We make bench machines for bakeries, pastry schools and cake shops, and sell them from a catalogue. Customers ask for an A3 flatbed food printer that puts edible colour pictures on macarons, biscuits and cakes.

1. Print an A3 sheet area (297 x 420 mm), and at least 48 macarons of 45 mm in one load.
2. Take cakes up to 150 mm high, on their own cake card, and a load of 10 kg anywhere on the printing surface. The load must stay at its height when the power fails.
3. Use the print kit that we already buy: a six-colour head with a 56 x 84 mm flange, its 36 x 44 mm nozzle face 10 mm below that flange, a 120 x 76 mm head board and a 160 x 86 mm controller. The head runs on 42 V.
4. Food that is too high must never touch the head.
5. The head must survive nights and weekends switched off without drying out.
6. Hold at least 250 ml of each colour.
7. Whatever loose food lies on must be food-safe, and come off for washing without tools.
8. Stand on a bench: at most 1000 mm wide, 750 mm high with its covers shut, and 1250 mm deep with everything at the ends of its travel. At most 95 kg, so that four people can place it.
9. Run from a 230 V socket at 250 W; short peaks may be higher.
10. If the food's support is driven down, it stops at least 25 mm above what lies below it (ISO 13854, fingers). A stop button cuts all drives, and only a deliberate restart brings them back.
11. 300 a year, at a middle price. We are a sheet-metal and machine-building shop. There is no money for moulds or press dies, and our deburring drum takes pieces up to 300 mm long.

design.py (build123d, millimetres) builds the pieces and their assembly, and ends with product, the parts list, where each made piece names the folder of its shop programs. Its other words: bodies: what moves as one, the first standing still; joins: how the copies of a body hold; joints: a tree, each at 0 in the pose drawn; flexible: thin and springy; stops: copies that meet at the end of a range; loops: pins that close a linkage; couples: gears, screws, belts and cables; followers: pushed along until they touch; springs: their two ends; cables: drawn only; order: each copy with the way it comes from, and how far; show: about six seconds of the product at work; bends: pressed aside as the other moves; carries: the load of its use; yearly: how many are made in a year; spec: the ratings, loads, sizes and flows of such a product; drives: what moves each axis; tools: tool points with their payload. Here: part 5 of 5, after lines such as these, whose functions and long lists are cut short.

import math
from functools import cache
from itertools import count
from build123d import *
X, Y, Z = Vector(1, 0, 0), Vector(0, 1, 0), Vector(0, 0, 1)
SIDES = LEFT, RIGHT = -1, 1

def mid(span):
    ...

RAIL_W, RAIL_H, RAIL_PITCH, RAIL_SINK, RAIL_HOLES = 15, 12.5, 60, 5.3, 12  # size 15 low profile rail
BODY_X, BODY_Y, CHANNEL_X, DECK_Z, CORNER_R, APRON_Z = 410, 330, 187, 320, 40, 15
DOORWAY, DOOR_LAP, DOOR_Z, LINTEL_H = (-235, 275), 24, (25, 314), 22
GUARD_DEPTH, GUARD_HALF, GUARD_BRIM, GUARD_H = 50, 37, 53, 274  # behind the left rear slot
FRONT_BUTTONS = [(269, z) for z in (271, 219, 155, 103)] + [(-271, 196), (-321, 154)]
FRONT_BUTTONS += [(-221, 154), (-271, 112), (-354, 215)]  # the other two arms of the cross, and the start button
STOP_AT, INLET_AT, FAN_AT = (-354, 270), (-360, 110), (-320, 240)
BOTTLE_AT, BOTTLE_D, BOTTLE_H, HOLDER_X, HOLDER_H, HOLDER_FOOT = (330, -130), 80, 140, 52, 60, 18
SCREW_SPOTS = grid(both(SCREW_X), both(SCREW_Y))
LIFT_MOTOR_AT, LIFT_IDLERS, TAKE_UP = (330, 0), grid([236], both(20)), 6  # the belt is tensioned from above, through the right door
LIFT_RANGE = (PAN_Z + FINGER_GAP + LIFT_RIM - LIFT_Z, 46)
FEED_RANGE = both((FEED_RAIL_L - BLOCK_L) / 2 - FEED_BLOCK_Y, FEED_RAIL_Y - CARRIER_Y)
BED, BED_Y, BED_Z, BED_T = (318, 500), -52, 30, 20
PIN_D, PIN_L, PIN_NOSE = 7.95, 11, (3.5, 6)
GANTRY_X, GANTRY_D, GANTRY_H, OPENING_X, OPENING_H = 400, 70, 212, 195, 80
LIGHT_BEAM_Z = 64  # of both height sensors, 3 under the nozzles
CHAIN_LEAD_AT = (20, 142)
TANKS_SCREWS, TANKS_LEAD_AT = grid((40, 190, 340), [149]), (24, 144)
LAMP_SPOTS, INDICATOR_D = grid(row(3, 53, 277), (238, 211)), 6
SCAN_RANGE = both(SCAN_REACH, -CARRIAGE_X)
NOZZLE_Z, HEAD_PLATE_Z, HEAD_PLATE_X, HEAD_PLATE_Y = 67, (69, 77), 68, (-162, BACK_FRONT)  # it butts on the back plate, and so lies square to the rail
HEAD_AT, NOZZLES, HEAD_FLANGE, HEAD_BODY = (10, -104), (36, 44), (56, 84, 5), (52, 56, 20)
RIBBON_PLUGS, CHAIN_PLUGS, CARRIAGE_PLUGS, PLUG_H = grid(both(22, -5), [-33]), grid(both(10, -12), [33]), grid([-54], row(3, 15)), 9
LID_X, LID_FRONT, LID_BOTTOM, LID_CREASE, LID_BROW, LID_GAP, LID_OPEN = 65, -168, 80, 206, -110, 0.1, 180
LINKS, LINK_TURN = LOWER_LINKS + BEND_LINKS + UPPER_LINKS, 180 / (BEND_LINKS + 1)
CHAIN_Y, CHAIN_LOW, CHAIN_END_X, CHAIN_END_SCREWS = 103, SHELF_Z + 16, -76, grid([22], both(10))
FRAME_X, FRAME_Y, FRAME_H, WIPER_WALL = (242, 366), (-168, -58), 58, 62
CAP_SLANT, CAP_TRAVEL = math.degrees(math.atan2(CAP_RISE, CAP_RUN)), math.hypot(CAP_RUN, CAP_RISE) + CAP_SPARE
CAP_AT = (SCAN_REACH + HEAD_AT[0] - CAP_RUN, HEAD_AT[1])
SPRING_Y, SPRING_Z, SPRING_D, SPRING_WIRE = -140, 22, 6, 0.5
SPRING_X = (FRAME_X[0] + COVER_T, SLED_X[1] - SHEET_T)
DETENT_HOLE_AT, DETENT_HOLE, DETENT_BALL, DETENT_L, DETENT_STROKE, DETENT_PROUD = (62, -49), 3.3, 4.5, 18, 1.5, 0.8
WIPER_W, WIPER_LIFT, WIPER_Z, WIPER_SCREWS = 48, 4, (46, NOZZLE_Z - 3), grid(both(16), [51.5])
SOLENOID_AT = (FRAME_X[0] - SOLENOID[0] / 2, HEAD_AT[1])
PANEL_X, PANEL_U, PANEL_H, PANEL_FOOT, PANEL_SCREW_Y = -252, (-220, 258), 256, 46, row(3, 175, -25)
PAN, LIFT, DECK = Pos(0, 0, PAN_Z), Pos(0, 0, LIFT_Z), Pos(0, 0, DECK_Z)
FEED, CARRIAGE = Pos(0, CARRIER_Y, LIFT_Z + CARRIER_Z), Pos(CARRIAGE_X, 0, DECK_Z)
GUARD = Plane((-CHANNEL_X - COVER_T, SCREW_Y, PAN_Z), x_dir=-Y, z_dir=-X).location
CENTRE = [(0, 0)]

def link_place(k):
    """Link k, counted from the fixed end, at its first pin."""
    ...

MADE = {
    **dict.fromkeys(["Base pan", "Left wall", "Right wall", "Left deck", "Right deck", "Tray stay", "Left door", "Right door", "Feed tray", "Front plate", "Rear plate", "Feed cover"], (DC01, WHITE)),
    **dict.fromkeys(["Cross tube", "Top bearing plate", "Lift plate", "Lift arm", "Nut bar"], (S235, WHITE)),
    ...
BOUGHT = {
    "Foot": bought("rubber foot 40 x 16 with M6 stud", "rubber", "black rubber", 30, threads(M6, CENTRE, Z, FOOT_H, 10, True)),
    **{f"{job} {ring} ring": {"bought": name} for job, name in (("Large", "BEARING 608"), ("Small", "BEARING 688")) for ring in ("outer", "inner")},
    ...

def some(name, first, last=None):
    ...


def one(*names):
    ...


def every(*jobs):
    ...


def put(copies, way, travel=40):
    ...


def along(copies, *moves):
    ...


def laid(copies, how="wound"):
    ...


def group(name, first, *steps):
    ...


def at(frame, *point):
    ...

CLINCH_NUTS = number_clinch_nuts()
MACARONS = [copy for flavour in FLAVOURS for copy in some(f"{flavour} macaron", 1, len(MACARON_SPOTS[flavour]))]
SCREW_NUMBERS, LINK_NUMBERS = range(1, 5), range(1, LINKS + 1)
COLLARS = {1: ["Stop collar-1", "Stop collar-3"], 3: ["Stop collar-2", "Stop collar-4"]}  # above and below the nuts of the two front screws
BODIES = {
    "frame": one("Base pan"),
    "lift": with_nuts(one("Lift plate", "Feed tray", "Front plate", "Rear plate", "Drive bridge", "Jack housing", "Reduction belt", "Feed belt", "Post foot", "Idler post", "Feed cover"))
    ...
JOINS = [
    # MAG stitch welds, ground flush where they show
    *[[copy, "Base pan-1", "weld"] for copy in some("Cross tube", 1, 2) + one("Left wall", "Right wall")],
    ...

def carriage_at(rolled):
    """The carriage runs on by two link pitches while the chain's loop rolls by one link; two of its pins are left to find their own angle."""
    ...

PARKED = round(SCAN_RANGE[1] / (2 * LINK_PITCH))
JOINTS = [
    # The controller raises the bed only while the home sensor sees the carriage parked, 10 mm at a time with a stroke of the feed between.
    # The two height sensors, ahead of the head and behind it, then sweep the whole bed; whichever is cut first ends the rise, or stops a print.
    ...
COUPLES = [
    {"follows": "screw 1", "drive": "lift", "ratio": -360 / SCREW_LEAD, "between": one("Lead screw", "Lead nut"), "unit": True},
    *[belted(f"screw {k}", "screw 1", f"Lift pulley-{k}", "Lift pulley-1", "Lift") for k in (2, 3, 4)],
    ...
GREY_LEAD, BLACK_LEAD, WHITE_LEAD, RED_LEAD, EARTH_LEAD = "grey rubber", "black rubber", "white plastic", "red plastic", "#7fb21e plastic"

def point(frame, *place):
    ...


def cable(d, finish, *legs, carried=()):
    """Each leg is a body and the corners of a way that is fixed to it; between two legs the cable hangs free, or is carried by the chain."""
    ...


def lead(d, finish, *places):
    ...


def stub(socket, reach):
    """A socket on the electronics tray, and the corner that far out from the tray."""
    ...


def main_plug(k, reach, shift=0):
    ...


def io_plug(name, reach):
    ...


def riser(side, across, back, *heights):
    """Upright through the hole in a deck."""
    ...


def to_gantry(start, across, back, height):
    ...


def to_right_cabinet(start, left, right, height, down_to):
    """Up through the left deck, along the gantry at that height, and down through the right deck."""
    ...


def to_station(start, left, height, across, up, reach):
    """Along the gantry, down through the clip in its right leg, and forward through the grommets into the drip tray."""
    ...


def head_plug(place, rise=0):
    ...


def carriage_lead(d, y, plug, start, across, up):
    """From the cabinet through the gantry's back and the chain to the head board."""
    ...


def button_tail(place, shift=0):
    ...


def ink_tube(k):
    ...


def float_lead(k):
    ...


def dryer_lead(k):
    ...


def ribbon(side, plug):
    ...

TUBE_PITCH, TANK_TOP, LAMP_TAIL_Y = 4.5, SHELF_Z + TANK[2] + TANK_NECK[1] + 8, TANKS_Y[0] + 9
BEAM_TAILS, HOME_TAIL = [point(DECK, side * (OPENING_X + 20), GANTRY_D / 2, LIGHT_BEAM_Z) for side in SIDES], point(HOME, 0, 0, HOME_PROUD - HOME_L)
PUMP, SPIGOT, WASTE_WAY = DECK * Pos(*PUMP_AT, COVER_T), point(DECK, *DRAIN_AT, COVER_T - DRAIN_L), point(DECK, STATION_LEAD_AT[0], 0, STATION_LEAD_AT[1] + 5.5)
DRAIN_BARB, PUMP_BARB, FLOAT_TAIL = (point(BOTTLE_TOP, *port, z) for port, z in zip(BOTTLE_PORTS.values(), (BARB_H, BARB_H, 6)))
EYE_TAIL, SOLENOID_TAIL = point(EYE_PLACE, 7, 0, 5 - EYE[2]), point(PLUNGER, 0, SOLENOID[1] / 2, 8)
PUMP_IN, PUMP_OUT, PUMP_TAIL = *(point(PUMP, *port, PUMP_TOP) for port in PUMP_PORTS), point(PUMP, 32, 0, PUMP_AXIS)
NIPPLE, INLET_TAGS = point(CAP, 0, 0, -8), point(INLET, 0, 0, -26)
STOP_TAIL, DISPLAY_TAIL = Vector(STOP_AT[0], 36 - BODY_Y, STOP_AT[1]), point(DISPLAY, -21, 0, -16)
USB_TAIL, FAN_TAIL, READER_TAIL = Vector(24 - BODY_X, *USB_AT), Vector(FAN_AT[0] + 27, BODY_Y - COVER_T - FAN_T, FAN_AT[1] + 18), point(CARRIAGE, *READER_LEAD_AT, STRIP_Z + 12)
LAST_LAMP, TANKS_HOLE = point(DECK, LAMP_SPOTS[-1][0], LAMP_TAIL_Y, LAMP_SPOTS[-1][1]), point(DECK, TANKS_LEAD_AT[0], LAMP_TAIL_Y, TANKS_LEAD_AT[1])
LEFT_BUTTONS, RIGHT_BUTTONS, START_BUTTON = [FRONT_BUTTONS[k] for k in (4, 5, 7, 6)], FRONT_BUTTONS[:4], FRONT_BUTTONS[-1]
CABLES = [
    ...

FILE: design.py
    lead(3, GREY_LEAD, *to_gantry(main_plug(5, 58, -4), 0, -11, LIGHT_BEAM_Z), BEAM_TAILS[0]),
    lead(3, GREY_LEAD, *to_gantry(main_plug(5, 62, 4), -4, -6, OPENING_H + 12), BEAM_TAILS[1] + Vector(30, 0, 28), BEAM_TAILS[1] + X * 30, BEAM_TAILS[1]),
    lead(3, GREY_LEAD, *to_station(main_plug(3, 50, -5), (6, -12), OPENING_H + 42, 2.5, -1, -18), EYE_TAIL + Vector(0, 130, -16), EYE_TAIL - Z * 16, EYE_TAIL),
    lead(3, GREY_LEAD, *to_right_cabinet(main_plug(3, 64, 5), (-6, -12), (3, -11), OPENING_H + 50, DECK_Z - 50), FLOAT_TAIL + Z * 40, FLOAT_TAIL),
    # Controls
    lead(5, BLACK_LEAD, STOP_TAIL, *io_plug("stop", PANEL_X - STOP_AT[0])[::-1]),
    lead(4, BLACK_LEAD, *button_tail(START_BUTTON), *io_plug("start", 110)[::-1]),
    lead(4, GREY_LEAD, DISPLAY_TAIL, *main_plug(13, 38)[::-1]),
    lead(4, BLACK_LEAD, USB_TAIL, stub(USB_TAIL, 74)[1], *main_plug(12, 74)[::-1]),
    lead(4, GREY_LEAD, *button_tail(LEFT_BUTTONS[0], 3), main_plug(11, 52)[1] - Z * 40, *main_plug(11, 52)[::-1]),
    lead(4, GREY_LEAD, *to_right_cabinet(main_plug(7, 67), (-9, -6), (-4, -6), OPENING_H + 20, DECK_Z - 24),
         button_tail(RIGHT_BUTTONS[0], 3)[1] + Y * 10, button_tail(RIGHT_BUTTONS[0], 3)[0]),
    *[lead(4, GREY_LEAD, *button_tail(a, -3), *button_tail(b, 3)[::-1]) for line in (LEFT_BUTTONS, RIGHT_BUTTONS) for a, b in zip(line, line[1:])],
    # Fan, pump, wiper and level lamps
    lead(4, RED_LEAD, FAN_TAIL, *io_plug("fan", 36)[::-1]),
    lead(4, RED_LEAD, *to_station(io_plug("pump", 54), (4, 2), OPENING_H + 28, -1.5, -1.5, PUMP_TAIL.Y), PUMP_TAIL + X * 14, PUMP_TAIL),
    lead(4, RED_LEAD, *to_station(io_plug("wiper", 72), (10, -7), OPENING_H + 24, -1, 2.3, -20), point(DECK, 335, -16, 49), point(DECK, SOLENOID_AT[0], -16, 49), SOLENOID_TAIL + Y * 20, SOLENOID_TAIL),
    lead(4, RED_LEAD, *to_gantry(io_plug("tanks", 40), -10, 7, TANKS_LEAD_AT[1] + 8), (TANKS_HOLE.X, GANTRY_D / 2 + 7, TANKS_HOLE.Z), TANKS_HOLE + Y * 5,
         (LAST_LAMP.X, LAMP_TAIL_Y + 2, TANKS_HOLE.Z), LAST_LAMP + Vector(0, 2, -2.5)),
    *[lead(4, RED_LEAD, *(point(DECK, x, LAMP_TAIL_Y + 3, z) for x, z in pair)) for pair in zip(LAMP_SPOTS, LAMP_SPOTS[1:])],
    *map(float_lead, range(6)),
    # Carriage
    carriage_lead(6, CHAIN_Y - 11, CHAIN_PLUGS[1], to_gantry(main_plug(1, 48), 10, 0, CHAIN_LEAD_AT[1] - 3), -2, -3),
    carriage_lead(4, CHAIN_Y - 16.5, CHAIN_PLUGS[0], to_gantry(io_plug("dryer", 59), -1, 2, CHAIN_LEAD_AT[1] + 4), -3, 4),
    cable(4, GREY_LEAD, ("carriage", READER_TAIL, (READER_TAIL.X, READER_TAIL.Y, head_plug(CENTRE[0], 15).Z), head_plug(CARRIAGE_PLUGS[2], 15), head_plug(CARRIAGE_PLUGS[2]))),
    *map(dryer_lead, (0, 1)), *map(ribbon, SIDES, RIBBON_PLUGS),
    *map(ink_tube, range(6)),
    cable(4, WHITE_LEAD, ("sled", NIPPLE, NIPPLE - Z * 20, NIPPLE + Vector(20, 0, -20)),
          ("frame", *(point(DECK, *p) for p in [(FRAME_X[1] - 10, CAP_AT[1] + 12, 13), (FRAME_X[1] + 13, CAP_AT[1] + 12, 13), (FRAME_X[1] + 13, PUMP_IN.Y, 13)]),
           (FRAME_X[1] + 13, PUMP_IN.Y, PUMP_IN.Z + 15), PUMP_IN + Z * 15, PUMP_IN)),
    lead(4, WHITE_LEAD, PUMP_OUT, PUMP_OUT + Z * 15, PUMP_OUT + Vector(60, 0, 15), WASTE_WAY + Vector(3, -24, 0), WASTE_WAY + Vector(3, 30, 0),
         *riser(RIGHT, 8, 3, WASTE_WAY.Z, DECK_Z - 40), PUMP_BARB + Z * 40, PUMP_BARB),
    lead(10, WHITE_LEAD, SPIGOT, SPIGOT - Z * 27, DRAIN_BARB + Z * 28, DRAIN_BARB),
]


def rings(job, k):
    return [f"{job} outer ring-{k}", f"{job} inner ring-{k}"]


def idler(k):
    return [f"Idler wheel-{k}", f"Idler sleeve-{k}"]


def by_door(copies, spot, first=Z * 5):
    """Lifted clear, brought to the doorway and out through it."""
    return along(copies, first, Y * (mid(DOORWAY) - spot[1]) * 0.4, X * math.copysign(BODY_X - CHANNEL_X + 60, spot[0]))


def lift_corner(k, spot):
    return [
        group(f"housing {k}", [f"Bearing housing-{k}"], put(rings("Large", k), Z), put([f"Bearing cap-{k}"], Z), put(some("Bearing cap screw", 2 * k - 1, 2 * k), Z)),
        by_door([f"@housing {k}"], spot), put(some("Housing screw", 2 * k - 1, 2 * k), -Z),
        group(f"arm {k}", [f"Lift arm-{k}"], put([f"Lead nut-{k}"], -Z), put(some("Nut screw", 2 * k - 1, 2 * k), Z)),
        by_door([f"@arm {k}"], spot, X * math.copysign(80, spot[0])),
        *[by_door([collar], spot, Z * 2) for collar in COLLARS.get(k, ())],
        put([f"Lead screw-{k}"], Z, 320),
        group(f"top bearing {k}", [f"Top bearing plate-{k}"], put(rings("Small", k), Z)), put([f"@top bearing {k}"], Z),
        put([f"Pulley spacer-{k}"], -Z), put([f"Lift pulley-{k}"], -Z), put([f"Foot nut-{k}"], -Z), put([f"Set screw-{k}"], X, 15),
    ]


def pressing(sheet):
    """Its clinch nuts go into a sheet before anything else."""
    return [put(nuts, way, 8) for nuts, way in CLINCH_NUTS[sheet]]


def nutted(sheet, way, travel=40, *more):
    name = sheet.lower().replace("-", " ")
    return [group(name, [sheet], *pressing(sheet), *more), put([f"@{name}"], way, travel)]


def earth(k, *moves):
    return [along([f"{name}-{k}"], *moves) for name in ("Toothed washer", "Earth lug", "Earth nut")]


def rail_screws(job, numbers, blocks, way, slide):
    """The screws of those numbers lie under the blocks, which are slid aside for them."""
    hidden = [f"{job}-{k}" for k in numbers]
    return [put([copy for copy in every(job) if copy not in hidden], way), {**put(hidden, way), "aside": dict.fromkeys(blocks, list(slide))}]


ORDER = [
    {"put": one("Base pan")}, *pressing("Base pan-1"), put(some("Earth stud", 1, 2), -Z), put(some("Cross tube", 1, 2), -Z), *nutted("Left wall-1", Z, 60), *nutted("Right wall-1", Z, 60),
    *nutted("Left deck-1", Z, 60, *nutted("Tray stay-1", -Z)), *nutted("Right deck-1", Z), put(some("Deck grommet", 1, 2), Z),
    put(one("Rating plate"), Z), put(some("Drive rivet", 1, 4), Z),
    put(some("Foot", 1, 4), -Z), *nutted("Lift plate-1", Z, 140),
    *[step for k, spot in enumerate(SCREW_SPOTS, 1) for step in lift_corner(k, spot)], put(every("Arm screw", "Top plate screw"), Z),
    put(idler(1), -Z), put(idler(2), -Z), put(every("Lift idler axle"), -Z), put(some("Axle nut", 1, 2), Z, 15),
    # The lift's drive is finished and levelled on the bare body, which stands on trestles
    by_door(one("Stepper case", "Stepper rotor"), LIFT_MOTOR_AT, Z * 30), put(some("Motor strip", 1, 2), -Z), put(some("Motor screw", 1, 4), Z, 70),
    put(one("Small pulley"), -Z), put(["Set screw-5"], X, 15), laid(one("Lift belt")),
    along(one("Cable gland"), Y * -70, X * -200), put(one("Gland nut"), Y), group("guard", one("Screw guard"), *pressing("Screw guard-1")),
    {**along(["@guard"], Z * 3 - X * 40, Y * -60, X * -240), "turn": {"at": at(GUARD, 0, 0, GUARD_DEPTH), "axis": list(-Y), "angle": 35}}, put(every("Guard screw"), X),

    # The lower bearing is pressed onto the bare jack shaft, and by its outer ring into the housing; the upper one follows under a flat punch on both its rings
    group("jack shaft", one("Jack shaft"), put(rings("Large", 5), Z, 50)),
    group("feed drive", one("Jack housing"), put(["@jack shaft"], -Z, 70), put(rings("Large", 6), Z), *nutted("Drive bridge-1", -Z), put(every("Jack screw"), Z),
          put(one("Jack spacer"), Z), put(one("Feed pulley"), Z), put(["Set screw-9"], X), put(["Stepper case-2", "Stepper rotor-2"], Z),
          put(some("Motor strip", 3, 4), -Z), put(some("Motor screw", 5, 8), Z, 70),
          put(["Small pulley-2"], -Z), put(["Set screw-6"], X, 15), put(one("Large pulley"), -Z), put(["Set screw-8"], X, 15), laid(one("Reduction belt"))),
    group("feed tray", one("Feed tray"), *pressing("Feed tray-1"), put(some("Nut bar", 1, 2), -Z, 50), put(one("Front plate"), -Y), put(every("End screw"), -Y), *nutted("Rear plate-1", Y),
          put(["Cable gland-2"], -Y), put(["Gland nut-2"], Y), put(some("Feed switch", 1, 2), -X), along(some("Switch screw", 5, 8), X * -30, Z * 60),
          put(["@feed drive"], Z, 110), put(every("Bridge screw"), Z),
          group("post", one("Post foot"), put(one("Idler post"), Z), put(every("Post screw"), -Z), put(one("Feed idler wheel", "Feed idler sleeve"), Z), put(every("Feed idler axle"), Z)),
          along(["@post"], Z * 10, Y * 40, Z * 60), put(every("Post foot screw"), Z),
          laid(one("Feed belt")), put(one("Feed belt clamp"), X), put(one("Feed clamp jaw"), Z), put(some("Jaw screw", 1, 2), -X),
          put(["Feed rail-1", *some("Feed block", 1, 2)], Z), put(["Feed rail-2", *some("Feed block", 3, 4)], Z),
          *rail_screws("Feed rail screw", (1, 2, 4, 13, 14, 16), some("Feed block", 1, 4), Z, Y * 1.5 * RAIL_PITCH),
          put(some("Buffer", 1, 4), Z), put(some("Buffer screw", 1, 4), Z)),
    put(["@feed tray"], Z, 130), put(every("Tray screw"), Z, 100), put(one("Bed carrier"), Z), put(every("Carrier screw", "Feed clamp screw"), Z),
    *nutted("Feed cover-1", Z), put(some("Cover screw", 1, 2), -Y), put(some("Cover screw", 3, 4), Z),
    group("bed", one("Bed"), put(every("Levelling stud"), -Z), put(some("Stud nut", 1, 4), -Z, 60), put(some("Stud nut", 5, 8), -Z)),
    put(["@bed"], Z, 60), put(some("Stud nut", 9, 12), -Z, 15),

    group("gantry", one("Gantry beam"), *pressing("Gantry beam-1"), put(one("Rail bar"), Y, 80), *nutted("Gantry foot-1", Y, 80), *nutted("Gantry foot-2", Y, 80),
          *nutted("Gantry back-1", Y), put(some("Grommet", 1, 2), Y), put(one("Beam grommet"), -Y), along(one("Cable clip"), Y * 20, X * -50 - Z * 27, Y * 70), put(every("Clip screw"), -Y),
          put(one("Home sensor"), -Y), put(one("Sensor nut"), -Y),
          put(["Beam sensor-1"], X), put(["Beam sensor-2"], -X), put(["Scan rail-1", *some("Scan block", 1, 2)], -Y),
          *rail_screws("Scan rail screw", (8, 9), some("Scan block", 1, 2), -Y, -X * 2 * RAIL_PITCH),
          put(some("Buffer", 5, 6), -Y), put(some("Buffer screw", 5, 6), -Y), put(one("Servo case", "Servo rotor"), Y, 110), put(some("Motor screw", 9, 12), Y, 110),
          put(["Small pulley-3"], -Y), put(["Set screw-7"], X), put(one("Idler anchor"), -Y), put(every("Anchor screw"), -Y),
          put(one("Idler fork"), -Y), put(some("Lock nut", 1, 4), -Y), along(["Lock nut-5"], Z * -14, Y * -40), along(["Lock nut-6"], Z * 14, Y * -40), put(every("Tension screw"), -X),
          *nutted("Strip bracket-1", -Y, 50), *nutted("Strip bracket-2", -Y, 50), put(some("Bracket screw", 1, 2), -X), put(some("Bracket screw", 3, 4), X)),
    put(["@gantry"], Z), *[along(some(name, k, k + 3), Z * -70, X * side * 200) for k, side in ((1, LEFT), (5, RIGHT)) for name in ("Gantry washer", "Gantry bolt")],

    group("wiper", one("Solenoid case", "Solenoid plunger"), *nutted("Wiper holder-1", Z), put(one("Plunger nut"), Z),
          put(one("Wiper blade"), -X), put(one("Wiper strip"), -X), put(every("Wiper screw"), -X)),
    group("station", one("Station frame"), put(["@wiper"], -X), put(every("Solenoid screw"), X),
          put(one("Detent body", "Detent ball"), Z), put(["Detent nut-1"], Z), put(["Detent nut-2"], -Z),
          put(one("Sled spring"), Z), *nutted("Cap sled-1", Z, 50), put(some("Sled nut", 1, 4), X, 130),
          *[put(some(name, k, k + 1), way) for k, way in ((1, -Y), (3, Y)) for name in ("Sled roller", "Sled pin")],
          put(one("Cap", "Cap pad"), Z), put(every("Cap screw"), Z)),
    group("drip tray", one("Drip tray"), put(one("Drain spigot") + some("Weld stud", 6, 8), -Z), put(some("Weld stud", 1, 5), Z, 60), put(one("Thin grommet"), Y),
          put(one("Pump"), Z, 60), put(some("Station nut", 4, 5), Z, 60), put(["@station"], Z, 60), put(some("Station nut", 1, 3), Z, 60), put(one("Height sensor"), Z), put(every("Sensor screw"), -Y)),
    along(["@drip tray"], Z * 25, Y * -230), put(some("Station nut", 6, 8), -Z, 60),
    group("box", one("Station box"), *pressing("Station box-1")), along(["@box"], Z * 10, Y * -220), put(every("Box screw"), -Z, 50),
    along(one("Bottle holder"), Z * 5, X * 200), put(every("Holder screw"), Z, 80),
    group("bottle", one("Waste bottle"), put(one("Bottle cap"), Z, 60)), along(["@bottle"], Z * (HOLDER_H + 5), X * 200),

    put(some("Gantry hatch", 1, 3), Y), put(every("Hatch screw"), Y),
    *nutted("Rear shelf-1", Y), put(every("Shelf screw"), Y), *nutted("Motor cover-1", Z, 100, put(["Thin grommet-2"], Z)), put(every("Motor cover screw"), Y, 90),
    *nutted("Tank housing-1", Z, 130, put(some("Level lamp", 1, 6) + one("Lamp grommet"), -Y)), *nutted("Tank divider-1", Z, 130), put(every("Shelf foot screw"), -Z),
    put(one("Chain start"), Z), put(some("Chain screw", 1, 2), Z),

    # Back plate, saddle and belt clamp are one bench group, which hangs on the blocks while its screws go in
    group("carriage", one("Back plate"), put(some("Saddle dowel", 1, 2), Y), put(one("Saddle"), Y), put(one("Belt clamp"), Y), put(every("Scan clamp screw"), -Y)),
    put(["@carriage"], -Y), put(every("Saddle screw"), -Y),
    # The closed belt goes into the empty fork, and the idler into its loop; a spanner holds the nut behind the fork while the axle is screwed in
    laid(one("Scan belt")), put(idler(3), X), put(["Axle nut-3"], Z, 60), put(every("Scan idler axle"), -Y),
    along(one("Clamp jaw"), Z * 3, X * 90, Y * -50), put(some("Jaw screw", 3, 4), Z, 80),
    put(one("Encoder strip"), Z, 60), put(some("Strip clamp", 1, 2), -Y), put(every("Strip screw"), -Y), put(one("Strip reader"), Z, 50), put(every("Reader screw"), -Y),
    *nutted("Board tray-1", Z, 40, put(some("Standoff", 1, 4), -Z), put(one("Reader grommet"), Z)),
    put(every("Board tray screw"), -Y), put(one("Right cheek"), X), put(every("Cheek screw"), X), put(one("Left cheek"), -X), put(some("Lamp spacer", 1, 3), -X),
    group("head plate", one("Head plate"), put(some("Head dowel", 1, 2), Z)), put(["@head plate"], -Y, 130), put(every("Head plate screw"), Z), put(one("Lamp plate"), -X),
    put(every("Spacer screw", "Lamp plate screw"), -X), put(some("Drying lamp", 1, 2), -X), put(every("Lamp screw"), -X),
    put(one("Print head"), Z), put(every("Head screw"), Z), put(some("Damper", 1, 6), Z),
    put(one("Head board"), Z), put(some("Board screw", 1, 4), Z),
    put(one("Chain end"), Z), put(some("Chain screw", 3, 4), Z), *[laid([f"Chain link-{k}"], "opened") for k in LINK_NUMBERS],
    group("hood", one("Hood"), put(["Hood leaf-1", "Lid leaf-1"], Z), put(["Hood leaf-2", "Lid leaf-2"], Z), put(one("Lid"), -Y), put(every("Hinge screw"), -Z)),
    put(["@hood"], Z, 230), put(some("Hood screw", 1, 3), -X), put(some("Hood screw", 4, 6), X),

    put(one("Display", "Screen"), -Y), put(some("Button", 1, len(FRONT_BUTTONS)) + one("Stop button"), -Y), put(some("Button nut", 1, 4), Y, 130),
    along(some("Display nut", 1, 4) + some("Button nut", 5, len(FRONT_BUTTONS)) + one("Stop button nut"), Y * 40, X * -30, Y * 90),
    put(one("Mains inlet"), Y), put(every("Inlet screw"), Y), put(one("Inlet boot"), -Y, 100), put(one("Fan"), -Y, 100), put(every("Fan screw"), Y),
    group("electronics", one("Electronics tray"), *pressing("Electronics tray-1"), put(some("Standoff", 5, 12) + ["Grommet-3"], X),
          put(some("Lift switch", 1, 2), X), put(some("Switch screw", 1, 4), X, 20), put(one("Main supply", "Head supply"), -X), put(every("Supply screw", "Head supply screw"), X),
          put(one("Main terminal cover", "Head terminal cover"), -X),
          put(some("Stepper driver", 1, 2) + one("Servo driver"), -X), put(every("Driver screw"), -X, 90),
          put(one("Main board", "Interface board"), -X), put(some("Board screw", 5, 12), -X)),
    along(["@electronics"], Z * 2 - X * 15, Y * 35, X * -200), put(every("Panel screw"), Z, 20), put(every("Stay screw"), -X),
    *[step for k in (1, 2) for step in earth(k, Z * 15, Y * -60, X * -120)],
    group("left door", one("Left door"), put(["Earth stud-3"], -X), *earth(3, X * 30), put(one("Data socket"), X), put(every("Socket screw"), -X)), put(["@left door"], -X), put(some("Door screw", 1, 4), -X),
    put(one("Right door"), X), put(some("Door screw", 5, 8), X),
    put(some("Ink tank", 1, 6), Z, 130), put(some("Tank cap", 1, 6), Z, 160),
    group("board", one("Placing board"), put(some("Board pin", 1, 2), -Z)), along(["@board"], Z * (PIN_L + 2), Y * -520), put(MACARONS, -Y, 520),
]


def scan_pass(start, stop, seconds=0.075):
    way = 1 if stop > start else -1
    return [{"move": carriage_at(rolled), "seconds": seconds, "steady": True} for rolled in range(start + way, stop + way, way)]


FAR_SIDE = -6
SHOW = [
    *scan_pass(0, PARKED, 0.15), {"move": {"lift": -120}, "seconds": 0.8}, {"move": {"lift": 0}, "seconds": 0.8}, {"move": {"feed": 425}, "seconds": 0.9},
    {"move": {"wiper": WIPER_LIFT}, "seconds": 0.1}, *scan_pass(PARKED, 1, 0.15), {"move": {"wiper": 0}, "seconds": 0.1},
    *scan_pass(1, FAR_SIDE), {"move": {"feed": 320}, "seconds": 0.25}, *scan_pass(FAR_SIDE, 0), {"move": {"feed": 215}, "seconds": 0.25},
    *scan_pass(0, FAR_SIDE), {"move": {"feed": 110}, "seconds": 0.25}, *scan_pass(FAR_SIDE, 0), {"move": {"feed": 0}, "seconds": 0.4},
    {"move": {"lid": 95}, "seconds": 0.5}, {"move": {"lid": 0}, "seconds": 0.4},
]

product = {
    "name": "A3 flatbed food printer",
    "yearly": 300,
    "pieces": {**{name: {"folder": name.lower().replace(" ", "_"), "material": material, "finish": finish, **({"flexible": True} if material == "silicone" else {})}
                  for name, (material, finish) in MADE.items()}, **BOUGHT},
    "bodies": BODIES,
    "joins": JOINS,
    "joints": JOINTS,
    "loops": [{"between": [f"link {LINKS}", "carriage"], "at": at(link_place(LINKS), 0, 0, 0), "axis": list(Y)}],
    "couples": COUPLES,
    "stops": [{"joint": name, "at": end, "between": pair} for name, ends, pairs in (
        ("lift", LIFT_RANGE, (["Lead nut-1", "Stop collar-3"], one("Lead nut", "Stop collar"))),
        ("feed", FEED_RANGE, (one("Feed block", "Buffer"), ["Feed block-2", "Buffer-2"])),
        ("scan", SCAN_RANGE, (["Scan block-1", "Buffer-5"], ["Scan block-2", "Buffer-6"])),
        ("cap", (0, CAP_TRAVEL), (one("Sled roller", "Station frame"),) * 2),
        ("detent", (-DETENT_STROKE, 0), (one("Detent ball", "Detent body"),) * 2),
        ("wiper", (0, WIPER_LIFT), (one("Solenoid plunger", "Solenoid case"),) * 2),
        ("lid", (0, LID_OPEN), (one("Lid", "Hood"), one("Lid leaf", "Hood leaf")))) for end, pair in zip(ends, pairs)],
    "followers": [{"joint": "cap", "between": one("Cap sled", "Head plate"), "toward": -1}, {"joint": "detent", "between": one("Detent ball", "Head plate"), "toward": 1}],
    "springs": [{"copy": "Sled spring-1", "from": ["frame", at(DECK, SPRING_X[0], SPRING_Y, SPRING_Z)], "to": ["sled", at(DECK, SPRING_X[1], SPRING_Y, SPRING_Z)]}],
    "bends": [one("Wiper blade", "Print head"), one("Cap", "Print head")],
    "drives": [
        {"joint": "scan", "by": one("Servo case", "Servo rotor"), "rated": 33, "peak": 100, "speed": 700, "brake": False},  # 0.32 N m on a pitch radius of 9.55
        {"joint": "feed", "by": ["Stepper case-2", "Stepper rotor-2"], "rated": 180, "peak": 340, "speed": 100, "brake": False},  # 0.6 N m running, 1.2 holding, at 3 to 1
        {"joint": "lift", "by": one("Stepper case", "Stepper rotor"), "rated": 1000, "peak": 2000, "speed": 6, "brake": False},  # the same at 2 to 1, screws 30% efficient and self-locking
        {"joint": "wiper", "by": one("Solenoid case", "Solenoid plunger"), "rated": 3, "peak": 3, "speed": 100, "brake": False},
    ],
    "tools": [{"on": "Bed-1", "at": at(FEED, 0, BED_Y, BED_Z + BED_T), "payload_kg": 10}, {"on": "Print head-1", "at": at(CARRIAGE, *HEAD_AT, NOZZLE_Z), "payload_kg": 0}],
    "carries": [{"on": one("Bed"), "newtons": 100}],
    "cables": CABLES,
    "order": ORDER,
    "show": SHOW,
    "spec": {"grams": 74000, "volts": 230, "watts": 250},
}
